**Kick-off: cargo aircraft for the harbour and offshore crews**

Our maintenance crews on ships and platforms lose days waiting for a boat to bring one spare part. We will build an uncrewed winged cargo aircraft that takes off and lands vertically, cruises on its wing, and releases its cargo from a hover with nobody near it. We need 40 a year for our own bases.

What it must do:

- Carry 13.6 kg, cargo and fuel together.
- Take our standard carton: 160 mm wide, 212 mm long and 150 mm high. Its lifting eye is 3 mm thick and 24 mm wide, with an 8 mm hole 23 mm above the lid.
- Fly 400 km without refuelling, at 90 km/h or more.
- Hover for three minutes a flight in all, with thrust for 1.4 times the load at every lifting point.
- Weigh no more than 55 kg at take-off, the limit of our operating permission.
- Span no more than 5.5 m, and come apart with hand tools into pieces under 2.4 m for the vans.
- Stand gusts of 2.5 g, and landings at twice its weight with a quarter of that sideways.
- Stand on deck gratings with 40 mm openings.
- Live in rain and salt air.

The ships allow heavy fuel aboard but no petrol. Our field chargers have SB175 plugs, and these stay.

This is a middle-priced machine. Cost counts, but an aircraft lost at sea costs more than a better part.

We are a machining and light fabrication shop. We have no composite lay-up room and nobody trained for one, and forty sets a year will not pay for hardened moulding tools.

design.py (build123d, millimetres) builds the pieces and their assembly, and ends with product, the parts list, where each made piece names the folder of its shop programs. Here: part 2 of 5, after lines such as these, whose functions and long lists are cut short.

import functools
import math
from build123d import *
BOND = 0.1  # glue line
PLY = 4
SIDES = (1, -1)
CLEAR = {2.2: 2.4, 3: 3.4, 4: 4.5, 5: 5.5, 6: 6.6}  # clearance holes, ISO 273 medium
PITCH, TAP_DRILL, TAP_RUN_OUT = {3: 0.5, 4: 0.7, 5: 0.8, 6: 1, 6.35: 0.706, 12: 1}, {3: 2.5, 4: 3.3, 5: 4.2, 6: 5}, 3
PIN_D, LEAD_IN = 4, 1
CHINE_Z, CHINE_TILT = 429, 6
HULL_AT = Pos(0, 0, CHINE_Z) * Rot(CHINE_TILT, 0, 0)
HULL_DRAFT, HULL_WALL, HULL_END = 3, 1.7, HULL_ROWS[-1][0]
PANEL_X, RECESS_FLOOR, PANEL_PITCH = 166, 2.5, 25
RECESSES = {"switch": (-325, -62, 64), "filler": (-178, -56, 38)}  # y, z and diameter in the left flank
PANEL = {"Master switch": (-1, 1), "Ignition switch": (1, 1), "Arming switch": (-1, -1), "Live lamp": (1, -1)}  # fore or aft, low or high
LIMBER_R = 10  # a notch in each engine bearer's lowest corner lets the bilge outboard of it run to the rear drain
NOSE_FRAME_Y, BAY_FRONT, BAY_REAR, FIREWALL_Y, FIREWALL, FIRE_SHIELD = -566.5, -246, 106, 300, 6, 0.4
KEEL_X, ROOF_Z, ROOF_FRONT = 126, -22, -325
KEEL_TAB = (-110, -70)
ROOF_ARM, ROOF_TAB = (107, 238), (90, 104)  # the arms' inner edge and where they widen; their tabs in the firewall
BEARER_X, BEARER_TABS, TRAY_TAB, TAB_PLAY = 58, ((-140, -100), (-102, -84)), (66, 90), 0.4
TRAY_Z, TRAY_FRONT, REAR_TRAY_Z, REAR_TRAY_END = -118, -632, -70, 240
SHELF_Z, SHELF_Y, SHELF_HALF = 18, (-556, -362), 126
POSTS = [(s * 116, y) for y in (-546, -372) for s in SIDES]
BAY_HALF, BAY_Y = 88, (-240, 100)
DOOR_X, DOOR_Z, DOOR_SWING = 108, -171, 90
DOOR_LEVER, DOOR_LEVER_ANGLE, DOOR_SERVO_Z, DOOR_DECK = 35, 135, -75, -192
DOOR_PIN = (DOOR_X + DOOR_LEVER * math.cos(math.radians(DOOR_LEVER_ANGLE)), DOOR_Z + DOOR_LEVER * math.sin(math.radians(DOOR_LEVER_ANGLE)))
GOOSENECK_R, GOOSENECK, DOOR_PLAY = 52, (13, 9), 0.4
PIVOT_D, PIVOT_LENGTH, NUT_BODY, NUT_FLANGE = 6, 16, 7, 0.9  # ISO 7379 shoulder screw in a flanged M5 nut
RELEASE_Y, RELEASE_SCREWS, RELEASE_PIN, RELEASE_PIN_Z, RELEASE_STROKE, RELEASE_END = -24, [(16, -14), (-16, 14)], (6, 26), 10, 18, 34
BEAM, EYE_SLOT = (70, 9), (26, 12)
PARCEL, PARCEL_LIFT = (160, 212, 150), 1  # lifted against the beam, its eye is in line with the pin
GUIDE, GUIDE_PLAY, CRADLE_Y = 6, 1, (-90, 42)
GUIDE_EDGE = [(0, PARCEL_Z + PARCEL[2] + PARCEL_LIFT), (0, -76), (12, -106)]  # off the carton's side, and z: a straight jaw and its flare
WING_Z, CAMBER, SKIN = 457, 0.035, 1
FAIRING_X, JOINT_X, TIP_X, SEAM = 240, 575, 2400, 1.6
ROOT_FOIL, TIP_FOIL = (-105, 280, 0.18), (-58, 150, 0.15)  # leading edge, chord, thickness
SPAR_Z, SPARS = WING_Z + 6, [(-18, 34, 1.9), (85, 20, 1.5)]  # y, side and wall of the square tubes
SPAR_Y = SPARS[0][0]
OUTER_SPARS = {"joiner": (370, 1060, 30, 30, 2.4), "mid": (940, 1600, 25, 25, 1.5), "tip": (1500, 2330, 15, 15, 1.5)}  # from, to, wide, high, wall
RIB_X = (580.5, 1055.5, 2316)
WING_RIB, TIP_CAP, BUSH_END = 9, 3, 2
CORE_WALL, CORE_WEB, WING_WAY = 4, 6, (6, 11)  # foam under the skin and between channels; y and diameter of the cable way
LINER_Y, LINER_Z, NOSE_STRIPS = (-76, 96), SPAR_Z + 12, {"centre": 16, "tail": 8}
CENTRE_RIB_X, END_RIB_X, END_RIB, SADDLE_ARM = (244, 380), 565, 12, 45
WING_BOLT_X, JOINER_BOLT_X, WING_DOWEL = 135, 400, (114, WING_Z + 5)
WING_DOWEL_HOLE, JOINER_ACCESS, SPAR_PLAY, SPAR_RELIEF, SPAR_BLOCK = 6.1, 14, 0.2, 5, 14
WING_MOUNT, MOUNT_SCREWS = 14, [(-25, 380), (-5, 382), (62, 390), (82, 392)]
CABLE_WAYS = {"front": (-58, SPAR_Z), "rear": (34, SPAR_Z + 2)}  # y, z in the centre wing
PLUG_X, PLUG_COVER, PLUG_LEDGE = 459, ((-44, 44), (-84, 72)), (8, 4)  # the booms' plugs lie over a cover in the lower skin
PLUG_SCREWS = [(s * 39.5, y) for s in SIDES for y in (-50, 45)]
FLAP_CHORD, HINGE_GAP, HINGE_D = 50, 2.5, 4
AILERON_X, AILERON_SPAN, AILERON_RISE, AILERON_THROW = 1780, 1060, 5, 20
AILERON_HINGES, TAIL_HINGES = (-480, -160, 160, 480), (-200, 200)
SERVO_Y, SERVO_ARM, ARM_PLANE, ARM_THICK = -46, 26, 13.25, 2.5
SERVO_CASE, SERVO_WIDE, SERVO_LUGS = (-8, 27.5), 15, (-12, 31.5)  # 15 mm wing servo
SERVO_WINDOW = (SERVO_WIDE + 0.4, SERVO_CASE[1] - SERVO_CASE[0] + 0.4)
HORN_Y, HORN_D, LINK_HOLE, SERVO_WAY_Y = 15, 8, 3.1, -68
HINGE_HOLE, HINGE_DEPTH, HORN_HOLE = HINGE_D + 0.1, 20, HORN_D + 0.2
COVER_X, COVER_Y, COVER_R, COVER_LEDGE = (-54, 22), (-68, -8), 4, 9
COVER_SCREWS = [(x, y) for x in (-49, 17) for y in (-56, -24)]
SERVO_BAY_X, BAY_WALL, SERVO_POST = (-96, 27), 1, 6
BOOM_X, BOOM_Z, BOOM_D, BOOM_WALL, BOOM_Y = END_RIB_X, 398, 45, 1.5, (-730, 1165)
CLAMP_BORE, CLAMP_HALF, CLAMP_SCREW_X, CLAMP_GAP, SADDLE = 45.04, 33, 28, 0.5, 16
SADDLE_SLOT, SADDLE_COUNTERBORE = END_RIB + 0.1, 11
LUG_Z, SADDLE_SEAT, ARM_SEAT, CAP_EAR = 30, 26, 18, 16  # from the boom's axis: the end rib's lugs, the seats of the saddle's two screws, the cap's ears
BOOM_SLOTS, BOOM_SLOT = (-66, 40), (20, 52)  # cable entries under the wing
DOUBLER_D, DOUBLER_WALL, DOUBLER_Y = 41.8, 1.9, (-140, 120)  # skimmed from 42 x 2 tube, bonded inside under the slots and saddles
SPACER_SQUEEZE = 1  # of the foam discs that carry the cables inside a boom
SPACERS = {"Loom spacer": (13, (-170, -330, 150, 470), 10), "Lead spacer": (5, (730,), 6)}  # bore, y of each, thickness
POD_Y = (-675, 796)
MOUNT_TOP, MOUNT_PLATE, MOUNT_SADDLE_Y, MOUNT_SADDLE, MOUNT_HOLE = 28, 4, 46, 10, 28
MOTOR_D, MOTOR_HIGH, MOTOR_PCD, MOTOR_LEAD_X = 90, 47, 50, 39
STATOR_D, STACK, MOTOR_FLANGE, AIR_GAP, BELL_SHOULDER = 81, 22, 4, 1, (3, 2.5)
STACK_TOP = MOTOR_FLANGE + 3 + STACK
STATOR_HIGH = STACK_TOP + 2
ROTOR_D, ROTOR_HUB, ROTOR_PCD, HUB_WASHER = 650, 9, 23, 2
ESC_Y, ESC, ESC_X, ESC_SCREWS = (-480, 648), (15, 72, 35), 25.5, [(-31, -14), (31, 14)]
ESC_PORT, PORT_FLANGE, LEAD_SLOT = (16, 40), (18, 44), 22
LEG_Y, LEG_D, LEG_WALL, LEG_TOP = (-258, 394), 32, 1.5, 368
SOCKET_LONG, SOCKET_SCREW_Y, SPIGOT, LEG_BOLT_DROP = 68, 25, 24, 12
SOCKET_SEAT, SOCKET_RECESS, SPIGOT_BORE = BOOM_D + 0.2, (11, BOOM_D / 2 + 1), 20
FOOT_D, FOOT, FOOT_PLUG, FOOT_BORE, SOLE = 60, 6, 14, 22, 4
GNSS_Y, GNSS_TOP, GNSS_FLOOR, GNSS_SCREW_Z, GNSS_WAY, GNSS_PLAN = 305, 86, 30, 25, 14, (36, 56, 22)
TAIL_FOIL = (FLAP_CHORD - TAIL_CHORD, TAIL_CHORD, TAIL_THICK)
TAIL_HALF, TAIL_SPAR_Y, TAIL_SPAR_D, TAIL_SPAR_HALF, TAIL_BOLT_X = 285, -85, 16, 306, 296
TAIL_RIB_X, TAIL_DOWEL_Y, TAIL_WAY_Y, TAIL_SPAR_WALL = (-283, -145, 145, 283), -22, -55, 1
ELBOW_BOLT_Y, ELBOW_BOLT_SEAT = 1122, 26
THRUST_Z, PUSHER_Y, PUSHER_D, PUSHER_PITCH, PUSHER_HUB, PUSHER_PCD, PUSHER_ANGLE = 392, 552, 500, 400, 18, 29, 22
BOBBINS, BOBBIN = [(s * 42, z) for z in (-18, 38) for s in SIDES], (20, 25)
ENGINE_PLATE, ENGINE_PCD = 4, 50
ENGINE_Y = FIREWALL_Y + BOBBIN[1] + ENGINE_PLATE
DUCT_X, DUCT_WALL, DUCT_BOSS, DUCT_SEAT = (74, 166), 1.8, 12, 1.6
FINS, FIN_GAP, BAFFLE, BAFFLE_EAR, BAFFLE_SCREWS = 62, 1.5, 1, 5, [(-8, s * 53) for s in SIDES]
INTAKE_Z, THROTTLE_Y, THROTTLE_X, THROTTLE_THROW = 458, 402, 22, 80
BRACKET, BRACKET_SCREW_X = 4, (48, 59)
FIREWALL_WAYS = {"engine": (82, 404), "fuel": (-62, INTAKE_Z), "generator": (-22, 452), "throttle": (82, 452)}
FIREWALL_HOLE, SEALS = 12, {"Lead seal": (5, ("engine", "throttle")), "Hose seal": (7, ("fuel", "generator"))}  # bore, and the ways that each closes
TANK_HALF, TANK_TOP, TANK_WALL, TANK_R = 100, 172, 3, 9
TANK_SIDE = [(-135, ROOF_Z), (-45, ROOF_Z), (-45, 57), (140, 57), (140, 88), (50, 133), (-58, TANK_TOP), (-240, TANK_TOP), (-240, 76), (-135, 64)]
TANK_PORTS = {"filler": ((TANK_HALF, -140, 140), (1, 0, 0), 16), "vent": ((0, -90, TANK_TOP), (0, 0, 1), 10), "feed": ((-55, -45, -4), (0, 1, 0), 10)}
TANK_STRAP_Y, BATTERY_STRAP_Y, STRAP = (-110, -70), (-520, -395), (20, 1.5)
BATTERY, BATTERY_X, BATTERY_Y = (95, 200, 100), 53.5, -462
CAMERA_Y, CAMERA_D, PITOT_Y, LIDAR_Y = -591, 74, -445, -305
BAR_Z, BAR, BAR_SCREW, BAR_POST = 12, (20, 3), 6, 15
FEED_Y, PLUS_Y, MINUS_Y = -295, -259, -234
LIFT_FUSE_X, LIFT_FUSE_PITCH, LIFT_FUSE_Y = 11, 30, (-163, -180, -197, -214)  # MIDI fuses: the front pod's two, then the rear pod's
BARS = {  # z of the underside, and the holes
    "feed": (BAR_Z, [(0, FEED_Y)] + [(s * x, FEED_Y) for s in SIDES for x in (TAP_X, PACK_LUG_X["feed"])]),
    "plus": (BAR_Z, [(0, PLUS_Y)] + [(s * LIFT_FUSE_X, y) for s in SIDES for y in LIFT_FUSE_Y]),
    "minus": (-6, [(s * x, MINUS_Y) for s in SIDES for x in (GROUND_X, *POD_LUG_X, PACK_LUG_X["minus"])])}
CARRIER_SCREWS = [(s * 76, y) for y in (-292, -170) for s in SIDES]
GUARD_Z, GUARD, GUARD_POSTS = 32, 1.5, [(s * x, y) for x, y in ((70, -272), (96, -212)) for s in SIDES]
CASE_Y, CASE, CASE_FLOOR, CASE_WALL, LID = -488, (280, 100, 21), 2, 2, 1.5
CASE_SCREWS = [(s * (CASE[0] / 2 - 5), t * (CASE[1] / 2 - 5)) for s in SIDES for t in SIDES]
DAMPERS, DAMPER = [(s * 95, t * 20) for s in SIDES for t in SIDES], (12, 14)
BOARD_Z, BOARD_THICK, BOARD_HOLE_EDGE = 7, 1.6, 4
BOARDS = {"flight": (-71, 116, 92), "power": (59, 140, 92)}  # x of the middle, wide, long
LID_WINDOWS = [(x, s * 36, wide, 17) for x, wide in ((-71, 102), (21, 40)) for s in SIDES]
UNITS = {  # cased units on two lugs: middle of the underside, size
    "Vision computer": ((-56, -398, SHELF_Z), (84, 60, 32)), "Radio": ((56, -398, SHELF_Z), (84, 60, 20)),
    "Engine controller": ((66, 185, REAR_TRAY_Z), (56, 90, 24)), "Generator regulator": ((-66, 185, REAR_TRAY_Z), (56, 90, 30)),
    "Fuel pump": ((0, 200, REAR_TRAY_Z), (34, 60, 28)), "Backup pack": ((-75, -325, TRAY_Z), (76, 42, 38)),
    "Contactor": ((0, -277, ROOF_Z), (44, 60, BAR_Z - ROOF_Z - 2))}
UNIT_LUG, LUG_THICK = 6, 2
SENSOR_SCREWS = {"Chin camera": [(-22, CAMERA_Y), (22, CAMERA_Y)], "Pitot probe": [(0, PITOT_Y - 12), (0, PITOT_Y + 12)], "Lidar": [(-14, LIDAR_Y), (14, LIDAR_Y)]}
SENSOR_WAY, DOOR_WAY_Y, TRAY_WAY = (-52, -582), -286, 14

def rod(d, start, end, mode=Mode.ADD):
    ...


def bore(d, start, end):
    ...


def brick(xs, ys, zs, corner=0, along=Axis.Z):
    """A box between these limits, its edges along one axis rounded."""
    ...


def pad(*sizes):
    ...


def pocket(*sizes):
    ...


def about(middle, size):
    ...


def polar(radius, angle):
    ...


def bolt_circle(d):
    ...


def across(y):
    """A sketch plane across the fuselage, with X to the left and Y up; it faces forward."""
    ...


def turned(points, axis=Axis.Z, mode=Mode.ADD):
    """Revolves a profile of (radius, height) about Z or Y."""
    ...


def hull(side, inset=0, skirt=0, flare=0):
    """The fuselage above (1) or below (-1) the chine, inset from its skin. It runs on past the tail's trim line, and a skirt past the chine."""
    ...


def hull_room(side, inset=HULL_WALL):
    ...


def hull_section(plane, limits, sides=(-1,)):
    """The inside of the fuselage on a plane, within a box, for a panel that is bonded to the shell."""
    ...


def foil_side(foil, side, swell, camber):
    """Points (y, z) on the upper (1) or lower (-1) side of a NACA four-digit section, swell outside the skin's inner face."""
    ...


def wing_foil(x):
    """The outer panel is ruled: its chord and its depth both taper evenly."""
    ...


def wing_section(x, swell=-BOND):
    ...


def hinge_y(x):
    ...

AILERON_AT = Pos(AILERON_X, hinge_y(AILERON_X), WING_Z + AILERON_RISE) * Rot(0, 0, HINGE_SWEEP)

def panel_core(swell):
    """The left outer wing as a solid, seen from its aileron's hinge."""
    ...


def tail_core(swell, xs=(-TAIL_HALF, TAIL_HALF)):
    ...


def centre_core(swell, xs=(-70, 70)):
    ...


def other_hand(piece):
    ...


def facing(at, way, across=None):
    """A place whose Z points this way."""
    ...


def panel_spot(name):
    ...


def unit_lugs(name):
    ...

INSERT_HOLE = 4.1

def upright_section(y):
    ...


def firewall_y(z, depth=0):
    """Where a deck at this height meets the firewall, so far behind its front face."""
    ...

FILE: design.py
def make_engine_bearer():
    """Stands on the belly under the rear tray, tabbed through the rear frame and the firewall."""
    def ahead_of(y):
        return Plane(HULL_AT.inverse() * across(y).location)
    outline = hull_section(Plane.YZ.offset(BEARER_X + PLY / 2), brick((0, 200), (BAY_REAR + PLY, 400), (-300, REAR_TRAY_Z - PLY)))
    heel = (BAY_REAR + PLY, outline.bounding_box().min.Z)
    with BuildPart() as bearer:
        extrude(Pos(-BEARER_X) * outline, amount=PLY, dir=(-1, 0, 0))
        split(bisect_by=ahead_of(FIREWALL_Y - FIREWALL))
        pad(about(0, PLY), (BAY_REAR, BAY_REAR + 20), BEARER_TABS[0])
        pad(about(0, PLY), about(FIREWALL_Y, 60), BEARER_TABS[1])
        split(bisect_by=ahead_of(FIREWALL_Y - BOND))
        bore(60, (-9, 165, -124), (9, 165, -124))
        bore(2 * LIMBER_R, (-9, *heel), (9, *heel))
    return bearer.part


def make_fire_shield():
    """Bonded to the firewall with high-temperature silicone; a seal closes each way through both."""
    with BuildPart() as shield:
        extrude(upright_section(FIREWALL_Y + FIRE_SHIELD), amount=FIRE_SHIELD, dir=(0, -1, 0))
        with BuildSketch(across(FIREWALL_Y)):
            with Locations(*((x, THRUST_Z + z) for x, z in BOBBINS)):
                Circle(BOBBIN[0] / 2 + 1)
            with Locations(*FIREWALL_WAYS.values()):
                Circle(FIREWALL_HOLE / 2)
        extrude(amount=1, both=True, mode=Mode.SUBTRACT)
    return shield.part


def make_keel():
    """A side wall of the cargo bay, which carries the wing's mount."""
    outline = hull_section(Plane.YZ.offset(KEEL_X + PLY / 2), brick((0, 200), (BAY_FRONT, BAY_REAR), (-300, ROOF_Z - PLY)))
    with BuildPart() as keel:
        extrude(Pos(-KEEL_X) * outline, amount=PLY, dir=(-1, 0, 0))
        pad(about(0, PLY), (BAY_FRONT - PLY, BAY_REAR + PLY), KEEL_TAB)
        with Locations(*(HULL_AT.inverse() * facing((0, y, z), (1, 0, 0)) for y, z in MOUNT_SCREWS)):
            Hole(CLEAR[5] / 2)
    return keel.part


def deck_holes(d, places):
    with Locations(*places):
        Hole(d / 2, 200)


def strap_slots(half, ys):
    for s in SIDES:
        for y in ys:
            pocket((s * half, s * (half + PLY)), about(y, STRAP[0] + 2), (-200, 0))


def release_holes(d):
    pocket(about(0, EYE_SLOT[0]), about(RELEASE_Y, EYE_SLOT[1]), (-200, 0), 2)
    deck_holes(d, [(x, RELEASE_Y + y) for x, y in RELEASE_SCREWS])


def make_cargo_beam():
    """Doubles the roof from keel to keel, under the release."""
    with BuildPart() as beam:
        pad(about(0, 2 * (KEEL_X - BOND) - PLY), about(RELEASE_Y, BEAM[0]), (ROOF_Z - PLY - BEAM[1], ROOF_Z - PLY))
        release_holes(9)
    return beam.part


def make_cargo_cradle():
    """Spans the bay from keel to keel. Its flared jaws lead the carton in, and its bar braces it against sway."""
    wall, side = KEEL_X - PLY / 2 - BOND, PARCEL[0] / 2 + GUIDE_PLAY
    half = [(side + off, z) for off, z in GUIDE_EDGE] + [(wall, GUIDE_EDGE[1][1]), (wall, ROOF_Z - PLY)]
    with BuildPart() as cradle:
        with BuildSketch(Plane.XZ):
            Polygon(*half, *((-x, z) for x, z in half[::-1]), align=None)
        extrude(amount=GUIDE / 2, both=True)
    return cradle.part


def cargo_guide(frame, way, lean=0):
    """Reaches from a frame to the carton's end, and leads its eye into the release. The front one's edge is plumb, so that the carton falls past it."""
    jaw = [(off + (GUIDE_EDGE[0][1] - z) * math.tan(math.radians(lean)), z) for off, z in GUIDE_EDGE[not lean:]]
    edge = [(RELEASE_Y + way * (PARCEL[1] / 2 + GUIDE_PLAY + off), z) for off, z in [(0, ROOF_Z - PLY), *jaw]]
    corners = [*edge, (frame - way * BOND, GUIDE_EDGE[1][1]), (frame - way * BOND, ROOF_Z - PLY)]
    with BuildPart() as guide:
        with BuildSketch(Plane.YZ):
            Polygon(*corners[::way], align=None)
        extrude(amount=GUIDE / 2, both=True)
    return guide.part


def make_front_cargo_guide():
    return cargo_guide(BAY_FRONT, -1, CHINE_TILT)


def make_rear_cargo_guide():
    return cargo_guide(BAY_REAR, 1)


def make_roof():
    """Lies on both keels; two arms run on aft as longerons, to the firewall."""
    under = ROOF_Z - PLY
    with BuildPart() as roof:
        extrude(hull_section(Plane.XY.offset(under), brick(about(0, 2 * KEEL_X + PLY), (ROOF_FRONT, firewall_y(under)), (-300, 0))), amount=PLY, dir=(0, 0, 1))
        fillet(roof.edges().filter_by(Axis.Z).group_by(Axis.Y)[0], 20)
        pocket(about(0, 2 * ROOF_ARM[0]), (BAY_REAR + PLY, ROOF_ARM[1]), (-200, 0), 8)
        pocket(about(0, 2 * ROOF_TAB[0]), (200, 400), (-200, 0))
        for s in SIDES:
            pad([s * x for x in ROOF_TAB], (firewall_y(under, -1), firewall_y(under, FIREWALL - BOND)), (under, ROOF_Z))
        deck_holes(INSERT_HOLE, CARRIER_SCREWS + unit_lugs("Contactor"))
        strap_slots(TANK_HALF, TANK_STRAP_Y)
        release_holes(CLEAR[4])
    return roof.part


def make_battery_tray():
    with BuildPart() as tray:
        extrude(hull_section(Plane.XY.offset(TRAY_Z - PLY), brick((-200, 200), (TRAY_FRONT, BAY_FRONT - PLY), (-300, 0))), amount=PLY, dir=(0, 0, 1))
        deck_holes(CLEAR[4], POSTS)
        deck_holes(CLEAR[3], sum(SENSOR_SCREWS.values(), []))
        deck_holes(INSERT_HOLE, unit_lugs("Backup pack"))
        deck_holes(TRAY_WAY, [(0, CAMERA_Y), SENSOR_WAY])
        strap_slots(BATTERY_X + BATTERY[0] / 2, BATTERY_STRAP_Y)
        for s in SIDES:
            pocket(about(s * BATTERY_X, 56), about(BATTERY_Y, 80), (-200, 0), 15)
            pocket(about(s * DOOR_PIN[0], TRAY_WAY), (DOOR_WAY_Y - TRAY_WAY / 2, 0), (-200, 0), 6)
            pocket(about(s * DOOR_X, TRAY_WAY), (BAY_FRONT - 3 * PLY, 0), (-200, 0), 1)
    return tray.part


def make_rear_tray():
    under = REAR_TRAY_Z - PLY
    with BuildPart() as tray:
        extrude(hull_section(Plane.XY.offset(under), brick((-200, 200), (BAY_REAR + PLY, firewall_y(under)), (-300, 0))), amount=PLY, dir=(0, 0, 1))
        pocket(about(0, 2 * BEARER_X - 2 * PLY), (REAR_TRAY_END, 400), (-200, 0), 10)  # room for a key at the lower bobbins
        deck_holes(INSERT_HOLE, unit_lugs("Engine controller") + unit_lugs("Generator regulator") + unit_lugs("Fuel pump"))
        for s in SIDES:
            pocket((s * 108, s * 200), (90, 165), (-200, 0), 10)
            pad([s * x for x in TRAY_TAB], (BAY_REAR, firewall_y(under, FIREWALL - BOND)), (under, REAR_TRAY_Z))
    return tray.part


def make_shelf():
    with BuildPart() as shelf:
        pad(about(0, 2 * SHELF_HALF), SHELF_Y, (SHELF_Z - PLY, SHELF_Z), 10)
        deck_holes(CLEAR[4], POSTS)
        deck_holes(CLEAR[3], [(x, CASE_Y + y) for x, y in DAMPERS])
        deck_holes(INSERT_HOLE, unit_lugs("Vision computer") + unit_lugs("Radio"))
        pocket(about(0, 110), about(CASE_Y, 80), (0, 40), 15)
    return shelf.part


POST_D, POST_LONG = 12, SHELF_Z - PLY - TRAY_Z


def tapped(size, depth, places):
    """Blind tapped holes, drilled deeper than the thread."""
    for place in places:
        bore(size, place.position, (place * Pos(0, 0, -depth)).position)
        bore(TAP_DRILL[size], place.position, (place * Pos(0, 0, -depth - TAP_RUN_OUT)).position)


def make_shelf_post():
    with BuildPart() as post:
        rod(POST_D, (0, 0, 0), (0, 0, POST_LONG))
        tapped(*TAPS["Shelf post"][0])
    return post.part


def flank_recess(name, holes):
    y, z, d = RECESSES[name]
    with BuildPart() as recess:
        rod(d + 10, (PANEL_X - RECESS_FLOOR, y, z), (200, y, z))
        add(hull(-1, HULL_WALL + BOND), mode=Mode.INTERSECT)
        bore(d, (PANEL_X, y, z), (200, y, z))
        for hole in holes:
            bore(12.3, (150, *hole), (170, *hole))
    return recess.part


def make_switch_recess():
    return flank_recess("switch", map(panel_spot, PANEL))


def make_filler_recess():
    """The aircraft is fuelled from outside, so that drips fall clear of it."""
    return flank_recess("filler", [RECESSES["filler"][:2]])


@functools.cache
def make_door_left():
    """A ribbed piece of the belly, hung on a gooseneck at each end and worked by a lever on the front hub."""
    ys, (wide, thick) = (BAY_Y[0] + 1, BAY_Y[1] - 1), GOOSENECK
    near, far, lever_face = NUT_FLANGE + DOOR_PLAY, NUT_FLANGE + PIVOT_LENGTH - DOOR_PLAY, BAY_FRONT + ARM_PLANE + ARM_THICK / 2
    front, rear = BAY_FRONT + 24, BAY_REAR - far

    def on_axis(*ys):
        return [(DOOR_X, y, DOOR_Z) for y in ys]
    with BuildPart() as ribs:
        for x in (8, 52):
            pad(about(x, 3), (front, rear + thick), (-230, DOOR_DECK))
        for y in range(-150, 60, 60):
            pad((8, 52), about(y, 2), (-230, DOOR_DECK - 2))
        for centre in on_axis(front, rear):
            with BuildSketch(Plane(centre, (1, 0, 0), (0, -1, 0))):
                with BuildLine():
                    CenterArc((0, 0), GOOSENECK_R, 118, 140)
                    Line((0, 0), polar(GOOSENECK_R + 6, 118))
                trace(line_width=wide)
                Polygon((-100, DOOR_DECK - DOOR_Z), (-100, -59), (-30, -59), (-30, -38), (-44, DOOR_DECK - DOOR_Z), align=None)
            extrude(amount=-thick)
        rod(18, *on_axis(BAY_FRONT + near, front + thick))
        rod(12, *on_axis(BAY_REAR - near, rear))
    with BuildPart() as door:
        add((brick((0.6, BAY_HALF - 3.2), ys, (-230, -150), 3) & hull(-1)) - hull_room(-1))
        add(ribs.part & hull(-1, HULL_WALL / 2))
        for reach, broad, deep in ((DOOR_LEVER, 12, ARM_THICK), (DOOR_LEVER - 13, 17, 6)):
            with BuildSketch(Plane(*on_axis(lever_face), (1, 0, 0), (0, -1, 0))):
                with Locations(polar(reach / 2, DOOR_LEVER_ANGLE)):
                    SlotCenterToCenter(reach, broad, rotation=DOOR_LEVER_ANGLE)
            extrude(amount=deep)
        bore(3.2, (DOOR_PIN[0], BAY_FRONT, DOOR_PIN[1]), (DOOR_PIN[0], lever_face, DOOR_PIN[1]))
        bore(PIVOT_D + 0.3, *on_axis(BAY_FRONT, BAY_REAR))
        bore(10.8, *on_axis(BAY_FRONT + far, front + thick))
    return door.part


def make_door_right():
    return other_hand(make_door_left())


DOOR_LINK, LINK_THICK = DOOR_SERVO_Z + SERVO_ARM - DOOR_PIN[1], 4


def make_door_link():
    """With the door shut it lies over the servo's shaft, so a push on the door gives the crank no torque."""
    with BuildPart() as link:
        with BuildSketch():
            with Locations((0, DOOR_LINK / 2)):
                SlotCenterToCenter(DOOR_LINK, 10, rotation=90)
        extrude(amount=LINK_THICK)
        deck_holes(3, [(0, 0), (0, DOOR_LINK)])
    return link.part


# Wing structure

def make_wing_mount():
    (front, big, _), (rear, small, _) = SPARS
    low, high = SPAR_Z - big / 2, SPAR_Z - small / 2
    with BuildPart() as mount:
        with BuildSketch(Plane.YZ) as side:
            Polygon((front - 17, 370), (rear + 10, 383), (rear + 10, high), (rear - 10, high), (rear - 22, 402), (front + 29, 396), (front + 17, low), (front - 17, low), align=None)
            fillet(side.vertices().filter_by_position(Axis.Y, 360, 410), 8)
            with Locations((front + 2, 406)):
                Circle(11, mode=Mode.SUBTRACT)
        extrude(amount=WING_MOUNT / 2, both=True)
        tapped(*TAPS["Wing mount"][0])
        with Locations(*TAPS["Wing mount"][1][2]):
            Hole(2.5)
    return mount.part


def box_tube(xs, wide, high, wall, holes=(), lead_in=0):
    with BuildPart() as tube:
        with BuildSketch(Plane.YZ.offset(xs[0])):
            RectangleRounded(wide, high, TUBE_CORNER)
        extrude(amount=xs[1] - xs[0])
        if lead_in:
            chamfer(tube.faces().sort_by(Axis.X)[0].edges(), lead_in)
        pocket(xs, about(0, wide - 2 * wall), about(0, high - 2 * wall))
        for x, d in holes:
            deck_holes(d, [(x, 0)])
    return tube.part


TUBE_CORNER, TUBE_LEAD_IN, SPAR_END = 1, 0.8, END_RIB_X + END_RIB / 2
SPAR_HOLES = {"rear": [(s * WING_BOLT_X, CLEAR[6]) for s in SIDES], "joiner": [(JOINER_BOLT_X, CLEAR[5])]}
SPAR_HOLES["main"] = SPAR_HOLES["rear"] + [(s * JOINER_BOLT_X, CLEAR[5]) for s in SIDES]
TUBES = {name: ((-SPAR_END, SPAR_END), side, side, wall) for name, (y, side, wall) in zip(("main", "rear"), SPARS)}
TUBES.update({name: (sizes[:2], *sizes[2:]) for name, sizes in OUTER_SPARS.items()})


def make_main_spar():
    return box_tube(*TUBES["main"], SPAR_HOLES["main"])


def make_rear_spar():
    return box_tube(*TUBES["rear"], SPAR_HOLES["rear"])


def make_joiner():
    return box_tube(*TUBES["joiner"], SPAR_HOLES["joiner"], TUBE_LEAD_IN)


def make_mid_spar():
    return box_tube(*TUBES["mid"], lead_in=TUBE_LEAD_IN)


def make_tip_spar():
    return box_tube(*TUBES["tip"], lead_in=TUBE_LEAD_IN)


def make_spar_bush():
    """Packs the tip spar out to the mid spar's bore. Its flange stops on the one, and its floor stops the other."""
    (_, mouth, big, _, wall), (floor, _, small, _, _) = OUTER_SPARS["mid"], OUTER_SPARS["tip"]
    plug, socket = about(0, big - 2 * (wall + BOND)), about(0, small + 2 * BOND)
    with BuildPart() as bush:
        pad((floor - BUSH_END, mouth), plug, plug, 2, Axis.X)
        chamfer(bush.faces().sort_by(Axis.X)[0].edges(), LEAD_IN)
        pad((mouth, mouth + BUSH_END), about(0, big), about(0, big), 2, Axis.X)
        pocket((floor, mouth + BUSH_END), socket, socket)
    return bush.part


BLOCKS = {"Main spar block": "main", "Rear spar block": "rear", "Joiner block": "joiner"}


def block_side(name):
    xs, wide, high, wall = TUBES[BLOCKS[name]]
    return high - 2 * (wall + BOND)


def spar_block(name):
    """Lets a bolt clamp solid metal. It is slid in dry and pinned by its hole, and thin epoxy is then run in there."""
    with BuildPart() as block:
        Box(SPAR_BLOCK, math.floor(block_side(name) + BOND), block_side(name))
        if name in TAPS:
            tapped(*TAPS[name][0])
        else:
            Hole(CLEAR[6] / 2)
    return block.part


def make_main_spar_block():
    return spar_block("Main spar block")


def make_rear_spar_block():
    return spar_block("Rear spar block")


def make_joiner_block():
    return spar_block("Joiner block")


def spar_hole(y, wide, high):
    pocket((-20, 20), about(y, wide + SPAR_PLAY), about(SPAR_Z, high + SPAR_PLAY))


def spar_reliefs(spars=SPARS):
    return [(0, y + s * (side / 2 - 1.5), SPAR_Z + t * (side / 2 - 1.5)) for y, side, wall in spars for s in SIDES for t in SIDES]


def nose_axis(name):
    """y and z of the dowel that backs the seam of two skins at their leading edge."""
    foil, z = (TAIL_FOIL, 0) if name == "tail" else (ROOT_FOIL, WING_Z)
    return foil[0] + SKIN + BOND + NOSE_STRIPS[name] / 2, z


def nose_notch(name):
    y, z = nose_axis(name)
    pocket((-9, 9), (y - 20, y), about(z, 60))
    bore(NOSE_STRIPS[name] + 2 * BOND, (-9, y, z), (9, y, z))


def nose_strip(name, long):
    with BuildPart() as strip:
        rod(NOSE_STRIPS[name], (-long / 2, 0, 0), (long / 2, 0, 0))
    return strip.part


CENTRE_STRIP_X = (CENTRE_RIB_X[0] - PLY / 2, END_RIB_X - END_RIB / 2)


def make_centre_nose_strip():
    return nose_strip("centre", CENTRE_STRIP_X[1] - CENTRE_STRIP_X[0])


def make_tail_nose_strip():
    return nose_strip("tail", 2 * TAIL_HALF)


LINER_LONG = CENTRE_RIB_X[1] - CENTRE_RIB_X[0] - PLY - 2 * BOND


def make_centre_liner():
    """Rigid foam, bonded under the upper skin so that it can't buckle."""
    with BuildPart() as liner:
        extrude(wing_section(0), amount=LINER_LONG / 2, both=True)
        add(brick((-99, 99), LINER_Y, (LINER_Z, 520)), mode=Mode.INTERSECT)
        pocket((-99, 99), about(SPAR_Y, SPARS[0][1] + SPAR_PLAY), about(SPAR_Z, SPARS[0][1] + SPAR_PLAY))
    return liner.part


def spar_collar(spar):
    """Bonded on a spar inboard of the end rib; it takes the saddle's arm, and with it the side load of a landing."""
    y, side, wall = spar
    with BuildPart() as collar:
        pad(about(0, END_RIB), about(y, side + 12), (BOOM_Z + LUG_Z, SPAR_Z + side / 2 + 4.5), 3, Axis.X)
        spar_hole(y, side, side)
        with Locations(*(facing(corner, (1, 0, 0)) for corner in spar_reliefs([spar]))):
            Hole(SPAR_RELIEF / 2)
        bore(6, (0, y, BOOM_Z), (0, y, SPAR_Z))
    return collar.part


def make_main_spar_collar():
    return spar_collar(SPARS[0])


def make_rear_spar_collar():
    return spar_collar(SPARS[1])

def make_centre_rib():
    with BuildPart() as rib:
        extrude(wing_section(0), amount=PLY / 2, both=True)
        nose_notch("centre")
        for y, side, wall in SPARS:
            spar_hole(y, side, side)
        for (y, z), wide in zip(CABLE_WAYS.values(), (30, 54)):
            pocket((-9, 9), about(y, wide), about(z, 26), 12, Axis.X)
    return rib.part


def make_end_rib():
    """Closes the centre wing over the boom. A lug under each spar takes a saddle; cables drop through the arches beside them."""
    with BuildPart() as rib:
        extrude(wing_section(0), amount=END_RIB / 2, both=True)
        split(bisect_by=Plane.XZ.offset(-160))
        for y, side, wall in SPARS:
            pad(about(0, END_RIB), about(y, side + 12), (BOOM_Z + LUG_Z, SPAR_Z))
        for ys, top in (((-82, -41), WING_Z + 8), ((5, 69), WING_Z + 14), ((101, 109), WING_Z - 4)):
            pocket((-9, 9), ys, (400, top), min(12, (ys[1] - ys[0]) / 2 - 0.5), Axis.X)
        for y, side, wall in SPARS:
            spar_hole(y, side, side)
        with Locations(*(facing(corner, (1, 0, 0)) for corner in spar_reliefs())):
            Hole(SPAR_RELIEF / 2)
        bore(WING_DOWEL_HOLE, (-9, *WING_DOWEL), (9, *WING_DOWEL))
        with Locations(*TAPS["End rib"][0][2]):
            Hole(3, SPAR_Z - BOOM_Z - LUG_Z)
    return rib.part


def wing_rib(index):
    x = RIB_X[index]
    wide, high = next(sizes[2:4] for sizes in OUTER_SPARS.values() if x < sizes[1])
    half = WING_RIB / 2
    with BuildPart() as rib:
        extrude(wing_section(x + half, -BOND / 5), amount=half, both=True)
        if index:
            split(bisect_by=Plane.XZ.offset(HINGE_GAP + PLY - hinge_y(x + half) + 0.05))
        else:
            bore(WING_DOWEL_HOLE, (-9, *WING_DOWEL), (9, *WING_DOWEL))
        spar_hole(SPAR_Y, wide, high)
        bore(WING_WAY[1], (-9, WING_WAY[0], SPAR_Z), (9, WING_WAY[0], SPAR_Z))
    return rib.part


def make_rib_a():
    return wing_rib(0)


def make_rib_b():
    return wing_rib(1)


def make_rib_c():
    return wing_rib(2)


CORES = {  # the ribs that each foam core lies between, and its limits along the aileron's hinge
    "inner": (RIB_X[:2], (-2000, 2000)), "middle": (RIB_X[1:], (-2000, SERVO_BAY_X[0] - BOND)), "outer": (RIB_X[1:], (SERVO_BAY_X[1] + BOND, 2000))}
HINGE_NOTCHES = [(about(x, 12), (-HINGE_DEPTH, 0), (-60, HINGE_D / 2 + BOND)) for x in AILERON_HINGES]


def core_ceiling(x, y):
    points = foil_side(wing_foil(x), 1, 0, CAMBER)
    (y0, z0), (y1, z1) = next(pair for pair in zip(points, points[1:]) if pair[1][0] > y)
    return WING_Z + z0 + (z1 - z0) * (y - y0) / (y1 - y0) - CORE_WALL


def core_flutes(name):
    """The tapering channels that lighten a core from below. Each is x, front, rear and ceiling, beyond both of the core's ends."""
    ribs, limits = CORES[name]
    count, ends = 1 if name == "outer" else 2, []
    for x in (max(ribs[0], AILERON_X + limits[0]) - 20, min(ribs[1], AILERON_X + limits[1]) + 20):
        front, chord, thick = wing_foil(x)
        spar = next(sizes[2] for sizes in OUTER_SPARS.values() if max(ribs[0], AILERON_X + limits[0]) + WING_RIB < sizes[1])
        first = WING_WAY[0] + WING_WAY[1] / 2 + CORE_WEB
        pitch = (hinge_y(x) - HINGE_GAP - PLY - first) / count
        spans = [(front + 0.07 * chord, SPAR_Y - spar / 2 - CORE_WEB)] + [(first + k * pitch, first + (k + 1) * pitch - CORE_WEB) for k in range(count)]
        ends.append([(x, a, b, min(core_ceiling(x, a), core_ceiling(x, b))) for a, b in spans])
    return list(zip(*ends))


def spar_channels():
    """x, y and ceiling of the channel for each spar and the cable behind it."""
    return [((start, stop + 12 * (name != "joiner")), (SPAR_Y - wide / 2 - BOND, WING_WAY[0] + WING_WAY[1] / 2), SPAR_Z + high / 2 + BOND)
            for name, (start, stop, wide, high, wall) in OUTER_SPARS.items()]


@functools.cache
def wing_core(name):
    """Rigid foam, bonded to the spar and both skins. It keeps the upper skin from buckling, and backs the seam at the leading edge."""
    (inner, outer), limits = CORES[name]
    with BuildPart() as core:
        add(AILERON_AT * (panel_core(-BOND) & brick(limits, (-400, -HINGE_GAP - PLY - BOND), (-60, 60))))
        add(brick((inner + WING_RIB / 2 + BOND, outer - WING_RIB / 2 - BOND), (-200, 200), (400, 520)), mode=Mode.INTERSECT)
        for xs, ys, ceiling in spar_channels():
            pocket(xs, ys, (400, ceiling), 6)
        for notch in HINGE_NOTCHES:
            add(AILERON_AT * brick(*notch), mode=Mode.SUBTRACT)
        for flute in core_flutes(name):
            loft([Face(Wire.make_polygon([(x, a, 400), (x, b, 400), (x, b, top), (x, a, top)])) for x, a, b, top in flute], ruled=True, mode=Mode.SUBTRACT)
    return core.part


def make_inner_core_left():
    return wing_core("inner")


def make_inner_core_right():
    return other_hand(wing_core("inner"))


def make_middle_core_left():
    return wing_core("middle")


def make_middle_core_right():
    return other_hand(wing_core("middle"))


def make_outer_core_left():
    return wing_core("outer")


def make_outer_core_right():
    return other_hand(wing_core("outer"))


def make_wing_hinge_spar():
    face = (Face.make_rect(4000, 200, across(-HINGE_GAP)) & panel_core(-BOND)).face()
    with BuildPart() as spar:
        extrude(Pos(0, HINGE_GAP) * face, amount=PLY / 2, both=True)
        split(bisect_by=Plane.YZ.offset(RIB_X[0] + WING_RIB / 2 - AILERON_X - 0.7))
        split(bisect_by=Plane.YZ.offset(TIP_X - 16 - AILERON_X), keep=Keep.BOTTOM)
        with Locations(*(facing((x, 0, 0), (0, 1, 0)) for x in AILERON_HINGES)):
            Hole(HINGE_HOLE / 2)
    return spar.part


# Tail structure

def tail_rib_blank(thick, middle=0):
    add(tail_core(-BOND, about(middle, thick)))
    split(bisect_by=Plane.XZ.offset(HINGE_GAP + PLY + 0.05))


def make_tail_rib():
    with BuildPart() as rib:
        tail_rib_blank(PLY)
        nose_notch("tail")
        for y, d in ((TAIL_SPAR_Y, TAIL_SPAR_D + 0.2), (TAIL_DOWEL_Y, 4.1)):
            bore(d, (-9, y, 0), (9, y, 0))
        pocket((-9, 9), about(TAIL_WAY_Y, 32), (-7, 7), 6, Axis.X)
    return rib.part


def make_tail_hinge_spar():
    face = (Face.make_rect(2000, 200, across(-HINGE_GAP)) & tail_core(-BOND)).face()
    with BuildPart() as spar:
        extrude(face, amount=PLY, dir=(0, -1, 0))
        with Locations(*(facing((x, 0, 0), (0, 1, 0)) for x in TAIL_HINGES)):
            Hole(HINGE_HOLE / 2)
    return spar.part


def round_tube(d, wall, start, end):
    rod(d, start, end)
    bore(d - 2 * wall, start, end)


def make_tail_spar():
    with BuildPart() as spar:
        round_tube(TAIL_SPAR_D, TAIL_SPAR_WALL, (-TAIL_SPAR_HALF, 0, 0), (TAIL_SPAR_HALF, 0, 0))
        deck_holes(CLEAR[3], [(s * TAIL_BOLT_X, 0) for s in SIDES])
    return spar.part


# Servo installation, the same in wing and tail, and the covers in the lower skins

def servo_frame(core, spar, front):
    """A box that lines the skins round the servo, with a ledge for the cover and room for the lead's slack."""
    with BuildPart() as room:
        add(core(-BOND - BAY_WALL) & brick((SERVO_BAY_X[0] + 2, SERVO_BAY_X[1] - 2), (-200, 0), (-40, 40)))
        for x, y in COVER_SCREWS:
            bore(7, (x, y, -40), (x, y, -2))
    with BuildPart() as frame:
        add(core(-BOND) & brick(SERVO_BAY_X, (front, -HINGE_GAP - PLY - BOND), (-40, 40)))
        add(room.part, mode=Mode.SUBTRACT)
        pocket((COVER_X[0] + COVER_LEDGE, COVER_X[1] - COVER_LEDGE), (COVER_Y[0] + 3, 0), (-40, 0))
        pocket((-200, 200), (SERVO_WAY_Y - 6, -30), (-5, 7), 4, Axis.X)
        for x, y in COVER_SCREWS:
            bore(1.7, (x, y, -40), (x, y, 0))
        add(spar, mode=Mode.SUBTRACT)
    return frame.part


def cover_seat(core, x, y):
    """The height at which a cover screw's head bears."""
    return round(min(point.Z for point, normal in core(SKIN).find_intersection_points(Axis((x, y, 0), (0, 0, 1)))) - 0.5, 1)


def skin_cover(core, xs, ys, screws):
    """Adds a plate that lies flush in an opening of the lower skin, with a level seat for each screw."""
    add(core(SKIN) & brick(*((a + 0.5, b - 0.5) for a, b in (xs, ys)), (-40, 0), COVER_R - 0.5))
    add(core(-BOND), mode=Mode.SUBTRACT)
    for x, y in screws:
        seat = cover_seat(core, x, y)
        rod(6, (x, y, seat), (x, y, seat + SKIN + BOND))
        bore(CLEAR[2.2], (x, y, seat - 1), (x, y, seat + 4))


def servo_cover(core):
    """Carries the servo on two posts, so that both come out together."""
    xs, ys = (COVER_X[0] + COVER_LEDGE + 0.3, COVER_X[1] - COVER_LEDGE - 0.3), (COVER_Y[0] + 3.3, COVER_Y[1] - 1.5)
    post = (-ARM_PLANE - SERVO_POST, -ARM_PLANE)
    with BuildPart() as cover:
        skin_cover(core, COVER_X, COVER_Y, COVER_SCREWS)
        add((core(SKIN / 2) & brick(xs, ys, (-40, 0), 2)) - core(-SKIN))
        add(core(0) & brick(post, (SERVO_Y + SERVO_LUGS[0] - 4.5, SERVO_Y + SERVO_LUGS[1] + 4.5), (-40, 5)))
        pocket(post, about(SERVO_Y + sum(SERVO_CASE) / 2, SERVO_WINDOW[1]), about(0, SERVO_WINDOW[0]))
        for y in SERVO_LUGS:
            bore(4, (-40, SERVO_Y + y, 0), (0, SERVO_Y + y, 0))
        pocket((-2.5, 2.5), about(SERVO_Y, 28), (-40, 0), 2)
    return cover.part


def make_plug_frame():
    """Bonded on the lower skin, as the ledge of the cover over a boom's plugs."""
    with BuildPart() as frame:
        add(centre_core(-BOND) & brick(*((a - 6, b + 6) for a, b in PLUG_COVER), (-40, 0), 6))
        add(centre_core(-BOND - 2), mode=Mode.SUBTRACT)
        for x, y in PLUG_SCREWS:
            add(centre_core(-SKIN) & Solid.make_cylinder(3, 9, Plane((x, y, cover_seat(centre_core, x, y)))))
            bore(1.7, (x, y, -40), (x, y, 0))
        pocket(*((a + ledge, b - ledge) for (a, b), ledge in zip(PLUG_COVER, PLUG_LEDGE)), (-40, 0), COVER_R)
    return frame.part


def make_plug_cover():
    with BuildPart() as cover:
        skin_cover(centre_core, *PLUG_COVER, PLUG_SCREWS)
    return cover.part


def make_aileron_servo_frame_left():
    wide, high = OUTER_SPARS["tip"][2:4]
    return servo_frame(panel_core, AILERON_AT.inverse() * brick(about(AILERON_X, 300), about(SPAR_Y, wide + 0.3), about(SPAR_Z, high + 0.3)), -200)


def make_aileron_servo_frame_right():
    return other_hand(make_aileron_servo_frame_left())


def make_tail_servo_frame():
    return servo_frame(tail_core, Solid.make_cylinder(TAIL_SPAR_D / 2 + BOND, 200, Plane((-100, TAIL_SPAR_Y, 0), z_dir=(1, 0, 0))), TAIL_SPAR_Y - 12)


def make_aileron_servo_cover_left():
    return servo_cover(panel_core)


def make_aileron_servo_cover_right():
    return other_hand(servo_cover(panel_core))


def make_tail_servo_cover():
    return servo_cover(tail_core)


def make_horn():
    """Its eye stands under the hinge, one servo arm away, so the surface follows the servo degree for degree."""
    with BuildPart() as horn:
        rod(HORN_D, (0, HORN_Y, -13), (0, HORN_Y, 5))
        with BuildSketch(Plane.YZ):
            Polygon((HORN_Y + 3, -10), (HORN_Y - 8, -10), (-3.4, 2 - SERVO_ARM), (3, -2.6 - SERVO_ARM), (HORN_Y + 3, -14), align=None)
            with Locations((0, -SERVO_ARM)):
                Circle(4.2)
                Circle(1.6, mode=Mode.SUBTRACT)
        extrude(amount=ARM_THICK / 2, both=True)
    return horn.part


# Booms and what clamps to them

def cable_entries():
    with BuildSketch() as slots:
        with Locations(*((0, y) for y in BOOM_SLOTS)):
            SlotOverall(*BOOM_SLOT[::-1], rotation=90)
    extrude(slots.sketch, amount=BOOM_D, mode=Mode.SUBTRACT)


def make_boom_doubler():
    with BuildPart() as doubler:
        round_tube(DOUBLER_D, DOUBLER_WALL, (0, DOUBLER_Y[0], 0), (0, DOUBLER_Y[1], 0))
        chamfer(doubler.edges().filter_by(GeomType.CIRCLE).group_by(SortBy.RADIUS)[-1], LEAD_IN)
        cable_entries()
        bore(PIN_D + 1, (0, SPARS[1][0], 0), (0, SPARS[1][0], -BOOM_D))
    return doubler.part


def cable_spacer(name):
    d, (hole, ys, thick) = BOOM_D - 2 * BOOM_WALL + SPACER_SQUEEZE, SPACERS[name]
    with BuildPart() as spacer:
        round_tube(d, (d - hole) / 2, (0, 0, -thick / 2), (0, 0, thick / 2))
    return spacer.part


def make_loom_spacer():
    return cable_spacer("Loom spacer")


def make_lead_spacer():
    return cable_spacer("Lead spacer")


def make_boom():
    with BuildPart() as boom:
        round_tube(BOOM_D, BOOM_WALL, (0, BOOM_Y[0], 0), (0, BOOM_Y[1], 0))
        cable_entries()
        with BuildSketch(Plane.YZ):
            with Locations(*((y, 0) for y in ESC_Y)):
                SlotOverall(*ESC_PORT[::-1])
        extrude(amount=BOOM_D, both=True, mode=Mode.SUBTRACT)
        for y, way, d in BOOM_HOLES:
            bore(d, (0, y, 0), (0, y, way * BOOM_D))
        bore(CLEAR[4], (-BOOM_D, ELBOW_BOLT_Y, 0), (BOOM_D, ELBOW_BOLT_Y, 0))
    return boom.part


BOOM_HOLES = [(GNSS_Y, 1, GNSS_WAY), (SPARS[1][0], -1, 4.1), *((y + MOUNT_SADDLE_Y, 1, 4.1) for y in POD_Y),
              *((y + s * SOCKET_SCREW_Y, -1, NUT_BODY) for y in LEG_Y for s in SIDES)]  # y, above or below, diameter


def make_cable_bush():
    with BuildPart() as bush:
        for grow, inside in ((-BOND, DOUBLER_D - 2 * DOUBLER_WALL - 1), (3, BOOM_D + BOND)):
            wide, long = (size + 2 * grow for size in BOOM_SLOT)
            add(brick(about(0, wide), about(0, long), (0, BOOM_D), wide / 2 - 0.01) - Solid.make_cylinder(inside / 2, 100, across(50)))
        rod(BOOM_D + 5, (0, -50, 0), (0, 50, 0), Mode.INTERSECT)
        with BuildSketch():
            SlotOverall(BOOM_SLOT[1] - 2.2, BOOM_SLOT[0] - 2.2, rotation=90)
        extrude(amount=BOOM_D, mode=Mode.SUBTRACT)
    return bush.part


def make_port_bush():
    """Lines the boom's port behind a speed controller, which traps it"""
    with BuildPart() as bush:
        for (high, long), corner, inside in ((ESC_PORT, 7.89, BOOM_D - 2 * BOOM_WALL - 1), (PORT_FLANGE, 8, BOOM_D + BOND)):
            add(brick((0, ESC_X - BOND), about(0, long - 2 * BOND), about(0, high - 2 * BOND), corner, Axis.X) - Solid.make_cylinder(inside / 2, 100, across(50)))
        with BuildSketch(Plane.YZ):
            SlotOverall(ESC_PORT[1] - 2.2, ESC_PORT[0] - 2.2)
        extrude(amount=BOOM_D, mode=Mode.SUBTRACT)
    return bush.part


def clamp_bore():
    bore(CLAMP_BORE, (0, -80, 0), (0, 80, 0))


def make_saddle():
    """Screwed under the end rib, and by its inboard arm under a spar's collar."""
    tip = -SADDLE_ARM - 9
    with BuildPart() as saddle:
        with BuildSketch(Plane.XZ) as profile:
            Polygon((CLAMP_HALF, CLAMP_GAP / 2), (CLAMP_HALF, ARM_SEAT), (14, LUG_Z + 4), (tip, LUG_Z + 4), (tip, ARM_SEAT), (-CLAMP_HALF, ARM_SEAT), (-CLAMP_HALF, CLAMP_GAP / 2), align=None)
            fillet(profile.vertices().sort_by_distance((-CLAMP_HALF, ARM_SEAT, 0))[0], 6.5)
        extrude(amount=SADDLE / 2, both=True)
        clamp_bore()
        for x in (0, -SADDLE_ARM):
            pocket(about(x, SADDLE_SLOT), (-20, 20), (LUG_Z, 50))
        with Locations(facing((0, 0, 0), (0, 0, -1))):
            CounterBoreHole(CLEAR[6] / 2, SADDLE_COUNTERBORE / 2, SADDLE_SEAT, 50)
        deck_holes(CLEAR[6], [(-SADDLE_ARM, 0)])
        tapped(*TAPS["Saddle"][0])
    return saddle.part


def make_saddle_cap():
    with BuildPart() as cap:
        with BuildSketch(Plane.XZ) as profile:
            Circle(CLAMP_BORE / 2 + 4)
            Rectangle(2 * CLAMP_HALF, 2 * CAP_EAR)
            fillet(profile.vertices().filter_by_position(Axis.X, -25, 25), 3.2)
            split(bisect_by=Plane.XZ.offset(CLAMP_GAP / 2))
        extrude(amount=SADDLE / 2, both=True)
        clamp_bore()
        deck_holes(CLEAR[4], [(s * CLAMP_SCREW_X, 0) for s in SIDES])
        deck_holes(PIN_D, [(0, 0)])
    return cap.part


def make_motor_mount():
    """Two like halves clamp the boom, each with a motor on its plate"""
    with BuildPart() as mount:
        pad(about(0, 2 * CLAMP_HALF), about(0, 2 * MOUNT_SADDLE_Y + MOUNT_SADDLE), (CLAMP_GAP / 2, MOUNT_TOP), 3)
        between = about(0, 2 * MOUNT_SADDLE_Y - MOUNT_SADDLE)
        pocket((-50, 50), between, (0, MOUNT_TOP - MOUNT_PLATE))
        for s in SIDES:
            pocket((s * 25, s * 60), about(0, 72), (0, 40), 12)
        clamp_bore()
        deck_holes(MOUNT_HOLE, [(0, 0)])
        deck_holes(CLEAR[4], bolt_circle(MOTOR_PCD) + [(CLAMP_SCREW_X, s * MOUNT_SADDLE_Y) for s in SIDES])
        deck_holes(PIN_D, [(0, MOUNT_SADDLE_Y)])
        tapped(*TAPS["Motor mount"][0])
    return mount.part


SPIGOT_D, SOCKET_FLOOR = LEG_D - 2 * LEG_WALL - 0.2, LEG_TOP - BOOM_Z


def make_leg_socket():
    with BuildPart() as socket:
        pad(about(0, LEG_D), about(0, SOCKET_LONG), (SOCKET_FLOOR, -17), 12)
        rod(SPIGOT_D, (0, 0, SOCKET_FLOOR), (0, 0, SOCKET_FLOOR - SPIGOT))
        chamfer(socket.edges().group_by(Axis.Z)[0], LEAD_IN)
        bore(SOCKET_SEAT, (0, -80, 0), (0, 80, 0))
        bore(SPIGOT_BORE, (0, 0, SOCKET_FLOOR), (0, 0, -80))
        bore(CLEAR[4], (-20, 0, SOCKET_FLOOR - LEG_BOLT_DROP), (20, 0, SOCKET_FLOOR - LEG_BOLT_DROP))
        with GridLocations(0, 2 * SOCKET_SCREW_Y, 1, 2):
            CounterBoreHole(CLEAR[5] / 2, SOCKET_RECESS[0] / 2, SOCKET_RECESS[1], 40)
    return socket.part


def make_leg():
    with BuildPart() as leg:
        round_tube(LEG_D, LEG_WALL, (0, 0, SOLE + FOOT), (0, 0, LEG_TOP))
        bore(CLEAR[4], (-20, 0, LEG_TOP - LEG_BOLT_DROP), (20, 0, LEG_TOP - LEG_BOLT_DROP))
    return leg.part


def make_foot():
    r, plug, top = FOOT_D / 2, SPIGOT_D / 2, FOOT + FOOT_PLUG
    with BuildPart() as foot:
        turned([(FOOT_BORE / 2, 0), (r, 0), (r, FOOT - LEAD_IN), (r - LEAD_IN, FOOT), (plug, FOOT), (plug, top - LEAD_IN), (plug - LEAD_IN, top), (FOOT_BORE / 2, top)])
    return foot.part


def make_sole():
    with BuildPart() as sole:
        rod(FOOT_D, (0, 0, 0), (0, 0, SOLE))
    return sole.part


def hub_washer(pcd, hole):
    with BuildPart() as washer:
        with BuildSketch():
            Circle(pcd / 2 + 6)
            Circle(5, mode=Mode.SUBTRACT)
        extrude(amount=HUB_WASHER)
        deck_holes(hole, bolt_circle(pcd))
    return washer.part


def make_rotor_washer():
    return hub_washer(ROTOR_PCD, CLEAR[3])


def make_pusher_washer():
    return hub_washer(PUSHER_PCD, CLEAR[4])


# Engine and fuel installation

INTAKE = INTAKE_Z - THRUST_Z
BRACKET_X, BRACKET_END, BRACKET_HIGH = THROTTLE_X + ARM_PLANE, (66, THROTTLE_Y - 8), 28


def make_engine_plate():
    with BuildPart() as plate:
        with BuildSketch(across(ENGINE_Y)) as outline:
            Polygon((-54, -30), (54, -30), (70, INTAKE - 16), (70, INTAKE + 14), (30, INTAKE + 14), (16, 50), (-54, 50), align=None)
            fillet(outline.vertices(), 8)
            Circle(13, mode=Mode.SUBTRACT)
            with Locations(*BOBBINS, *bolt_circle(ENGINE_PCD)):
                Circle(CLEAR[6] / 2, mode=Mode.SUBTRACT)
            with Locations(*((x, INTAKE) for x in BRACKET_SCREW_X)):
                Circle(CLEAR[4] / 2, mode=Mode.SUBTRACT)
        extrude(amount=ENGINE_PLATE)
    return plate.part


def make_throttle_bracket():
    x, y = BRACKET_X + BRACKET, ENGINE_Y + BRACKET
    with BuildPart() as bracket:
        with BuildSketch(Plane.XY.offset(INTAKE)) as angle:
            Polygon((BRACKET_X, ENGINE_Y), (BRACKET_END[0], ENGINE_Y), (BRACKET_END[0], y), (x, y), (x, BRACKET_END[1]), (BRACKET_X, BRACKET_END[1]), align=None)
            fillet(angle.vertices().sort_by_distance((x, y, 0))[0], BRACKET)
            fillet(angle.vertices().sort_by_distance((BRACKET_X, ENGINE_Y, 0))[0], 2 * BRACKET)
        extrude(amount=BRACKET_HIGH / 2, both=True)
        pocket((0, 60), about(THROTTLE_Y + SERVO_Y + sum(SERVO_CASE) / 2, SERVO_WINDOW[1]), about(INTAKE, SERVO_WINDOW[0]))
        for size, depth, places in TAPS["Throttle bracket"]:
            with Locations(*places):
                Hole(size / 2, depth)
    return bracket.part


def tank_body(inset):
    with BuildPart() as body:
        with BuildSketch(Plane.YZ) as side:
            Polygon(*TANK_SIDE, align=None)
            fillet(side.vertices(), TANK_R + 1)
            if inset:
                offset(amount=-inset)
        extrude(amount=TANK_HALF - inset, both=True)
        fillet(body.faces().filter_by(Plane.YZ).edges(), TANK_R - inset)
    return body.part


def make_tank():
    """7.4 litres up to the vent in its crown, near the balance point; it drains into a sump ahead of the main spar."""
    with BuildPart() as tank:
        add(tank_body(0))
        add(tank_body(TANK_WALL), mode=Mode.SUBTRACT)
        for at, way, d in TANK_PORTS.values():
            with Locations(facing(at, way)):
                Hole(d / 2, TANK_WALL + 1)
    return tank.part


# Electrical supply and avionics

def bus_bar(name):
    holes = BARS[name][1]
    with BuildPart() as bar:
        pad(*((min(places) - BAR[0] / 2, max(places) + BAR[0] / 2) for places in zip(*holes)), (0, BAR[1]), 4)
        deck_holes(CLEAR[BAR_SCREW], holes)
    return bar.part


def make_feed_bar():
    return bus_bar("feed")


def make_plus_bar():
    return bus_bar("plus")


def make_minus_bar():
    return bus_bar("minus")


TERMINALS = [(0, FEED_Y), (0, PLUS_Y)]
FUSE_STUDS = [(s * (LIFT_FUSE_X + LIFT_FUSE_PITCH), y, BAR_Z + BAR[1]) for s in SIDES for y in LIFT_FUSE_Y]
BAR_POSTS = [(*hole, z) for z, holes in BARS.values() for hole in holes if hole not in TERMINALS] + FUSE_STUDS
CARRIER = ((-102, 102), (FEED_Y - 22, LIFT_FUSE_Y[0] + 10))


def make_bus_carrier():
    """Each post holds a nut right under the copper, so that a joint clamps metal alone."""
    flats, high = NUTS["ISO4032"][BAR_SCREW]
    with BuildPart() as carrier:
        pad(*CARRIER, (ROOF_Z, ROOF_Z + LUG_THICK), 10)
        pocket((-36, 36), about(UNITS["Contactor"][0][1], 16), (-40, 0), 3)
        pocket((-24, 24), about(UNITS["Contactor"][0][1], 64), (-40, 0), 3)
        for x, y, top in BAR_POSTS:
            rod(BAR_POST, (x, y, ROOF_Z), (x, y, top))
            with BuildSketch(Plane((x, y, top))):
                RegularPolygon(flats / 2 + BOND, 6, major_radius=False)
            extrude(amount=-high, mode=Mode.SUBTRACT)
        deck_holes(BAR_SCREW + 2, [(x, y) for x, y, top in BAR_POSTS])
        for x, y in GUARD_POSTS:
            round_tube(9, 2.5, (x, y, ROOF_Z), (x, y, GUARD_Z))
        deck_holes(CLEAR[3], CARRIER_SCREWS)
    return carrier.part


def make_bus_guard():
    """Keeps hands, tools and drips off the bars and fuses; the packs' leads rise past its front corners."""
    with BuildPart() as guard:
        pad(*CARRIER, (0, GUARD), 6)
        for s in SIDES:
            pocket((s * 78, s * 120), (-400, PLUS_Y), (0, GUARD), 6)
        deck_holes(CLEAR[3], GUARD_POSTS)
    return guard.part


def board_holes(name):
    x, wide, long = BOARDS[name]
    return [(s * (wide / 2 - BOARD_HOLE_EDGE), t * (long / 2 - BOARD_HOLE_EDGE)) for s in SIDES for t in SIDES]


BOARD_SCREWS = [(BOARDS[name][0] + x, y) for name in BOARDS for x, y in board_holes(name)]


def make_avionics_case():
    with BuildPart() as case:
        with BuildSketch():
            RectangleRounded(*CASE[:2], 5)
        extrude(amount=CASE[2])
        for floor, ledge in ((BOARD_Z, 0), (CASE_FLOOR, 1)):
            with BuildSketch(Plane.XY.offset(floor)) as room:
                Rectangle(CASE[0] - 2 * CASE_WALL, CASE[1] - 2 * CASE_WALL)
                with GridLocations(*CASE[:2], 2, 2):
                    Rectangle(19 + 20 * ledge, 19 + 5 * ledge, mode=Mode.SUBTRACT)
                if ledge:
                    with Locations(*((BOARDS["power"][0] - BOARDS["power"][1] / 2 - 1, s * CASE[1] / 2) for s in SIDES)):
                        Rectangle(18, 24, mode=Mode.SUBTRACT)
                fillet(room.vertices(), 3.5)
            extrude(amount=CASE[2], mode=Mode.SUBTRACT)
        deck_holes(CLEAR[3], DAMPERS)
        deck_holes(3, BOARD_SCREWS)
        tapped(*TAPS["Avionics case"][0])
    return case.part


def make_avionics_lid():
    with BuildPart() as lid:
        with BuildSketch():
            RectangleRounded(*CASE[:2], 5)
            for x, y, wide, long in LID_WINDOWS:
                with Locations((x, y)):
                    RectangleRounded(wide, long, 2, mode=Mode.SUBTRACT)
        extrude(amount=LID)
        deck_holes(CLEAR[3], CASE_SCREWS)
    return lid.part


def bare_board(name):
    with BuildPart() as board:
        with BuildSketch():
            Rectangle(*BOARDS[name][1:])
        extrude(amount=BOARD_THICK)
        deck_holes(3.2, board_holes(name))
    return board.part


def make_flight_board():
    return bare_board("flight")


def make_power_board():
    return bare_board("power")


UP, DOWN, AFT, FORWARD, LEFT, RIGHT = (0, 0, 1), (0, 0, -1), (0, 1, 0), (0, -1, 0), (1, 0, 0), (-1, 0, 0)
TAPS = {  # the tapped holes of made pieces: size, depth, mouths
    "Shelf post": [(4, 10, [facing((0, 0, 0), DOWN), facing((0, 0, POST_LONG), UP)])],
    "Wing mount": [(6, 16, [facing((0, y, SPAR_Z - side / 2), UP) for y, side, wall in SPARS]),
                   (5, WING_MOUNT, [facing((WING_MOUNT / 2, y, z), LEFT) for y, z in MOUNT_SCREWS])],
    "Joiner block": [(5, 12, [facing((0, 0, -block_side("Joiner block") / 2), DOWN)])],
    "End rib": [(6, 18, [facing((0, y, BOOM_Z + LUG_Z), DOWN) for y, side, wall in SPARS])],
    **{name: [(6, 18, [facing((0, y, BOOM_Z + LUG_Z), DOWN)])] for name, (y, side, wall) in zip(("Main spar collar", "Rear spar collar"), SPARS)},
    "Cooling duct": [(3, BAFFLE_EAR, [facing((DUCT_X[0], y, z), RIGHT) for y, z in BAFFLE_SCREWS])],
    "Saddle": [(4, 12, [facing((s * CLAMP_SCREW_X, 0, CLAMP_GAP / 2), DOWN) for s in SIDES])],
    "Motor mount": [(4, 10, [facing((-CLAMP_SCREW_X, s * MOUNT_SADDLE_Y, CLAMP_GAP / 2), DOWN) for s in SIDES])],
    "Door link": [(3, LINK_THICK, [facing((0, y, LINK_THICK), UP) for y in (0, DOOR_LINK)])],
    "Throttle bracket": [(3, BRACKET, [facing((BRACKET_X, THROTTLE_Y + SERVO_Y + y, INTAKE), RIGHT) for y in SERVO_LUGS]),
                         (4, BRACKET, [facing((x, ENGINE_Y, INTAKE), FORWARD) for x in BRACKET_SCREW_X])],
    "Avionics case": [(3, 8, [facing((x, y, CASE[2]), UP) for x, y in CASE_SCREWS]), (3, BOARD_Z, [facing((x, y, BOARD_Z), UP) for x, y in BOARD_SCREWS])]}



def make_motor_stator():
    with BuildPart() as stator:
        turned([(6, 0), (44, 0), (44, MOTOR_FLANGE), (28, MOTOR_FLANGE), (28, STACK_TOP - 1), (14, STACK_TOP - 1), (14, STATOR_HIGH), (6, STATOR_HIGH)])
        with Locations((0, 0, STACK_TOP)):
            with PolarLocations(STATOR_D / 2, 18):
                Box(15, 7.5, STACK, align=(Align.MAX, Align.CENTER, Align.MAX))
        with Locations(*bolt_circle(MOTOR_PCD)):
            Hole(2, 7)
    return stator.part


def make_motor_bell():
    r, inside, skirt, ceiling = MOTOR_D / 2, STATOR_D / 2 + AIR_GAP, MOTOR_FLANGE + 1, STATOR_HIGH + 0.1
    with BuildPart() as bell:
        turned([(0, 1), (5.97, 1), (5.97, ceiling), (inside, ceiling), (inside, skirt), (r, skirt), (r, STATOR_HIGH),
                (r - BELL_SHOULDER[0], STATOR_HIGH + BELL_SHOULDER[1]), (24, 36), (19, 36), (19, MOTOR_HIGH),
                (4.95, MOTOR_HIGH), (4.95, MOTOR_HIGH + 6), (0, MOTOR_HIGH + 6)])
        with Locations((0, 0, 34)):
            with PolarLocations(30, 8):
                Hole(6, 8)
        with Locations(*((x, y, MOTOR_HIGH) for x, y in bolt_circle(ROTOR_PCD))):
            Hole(1.5, 11)
    return bell.part
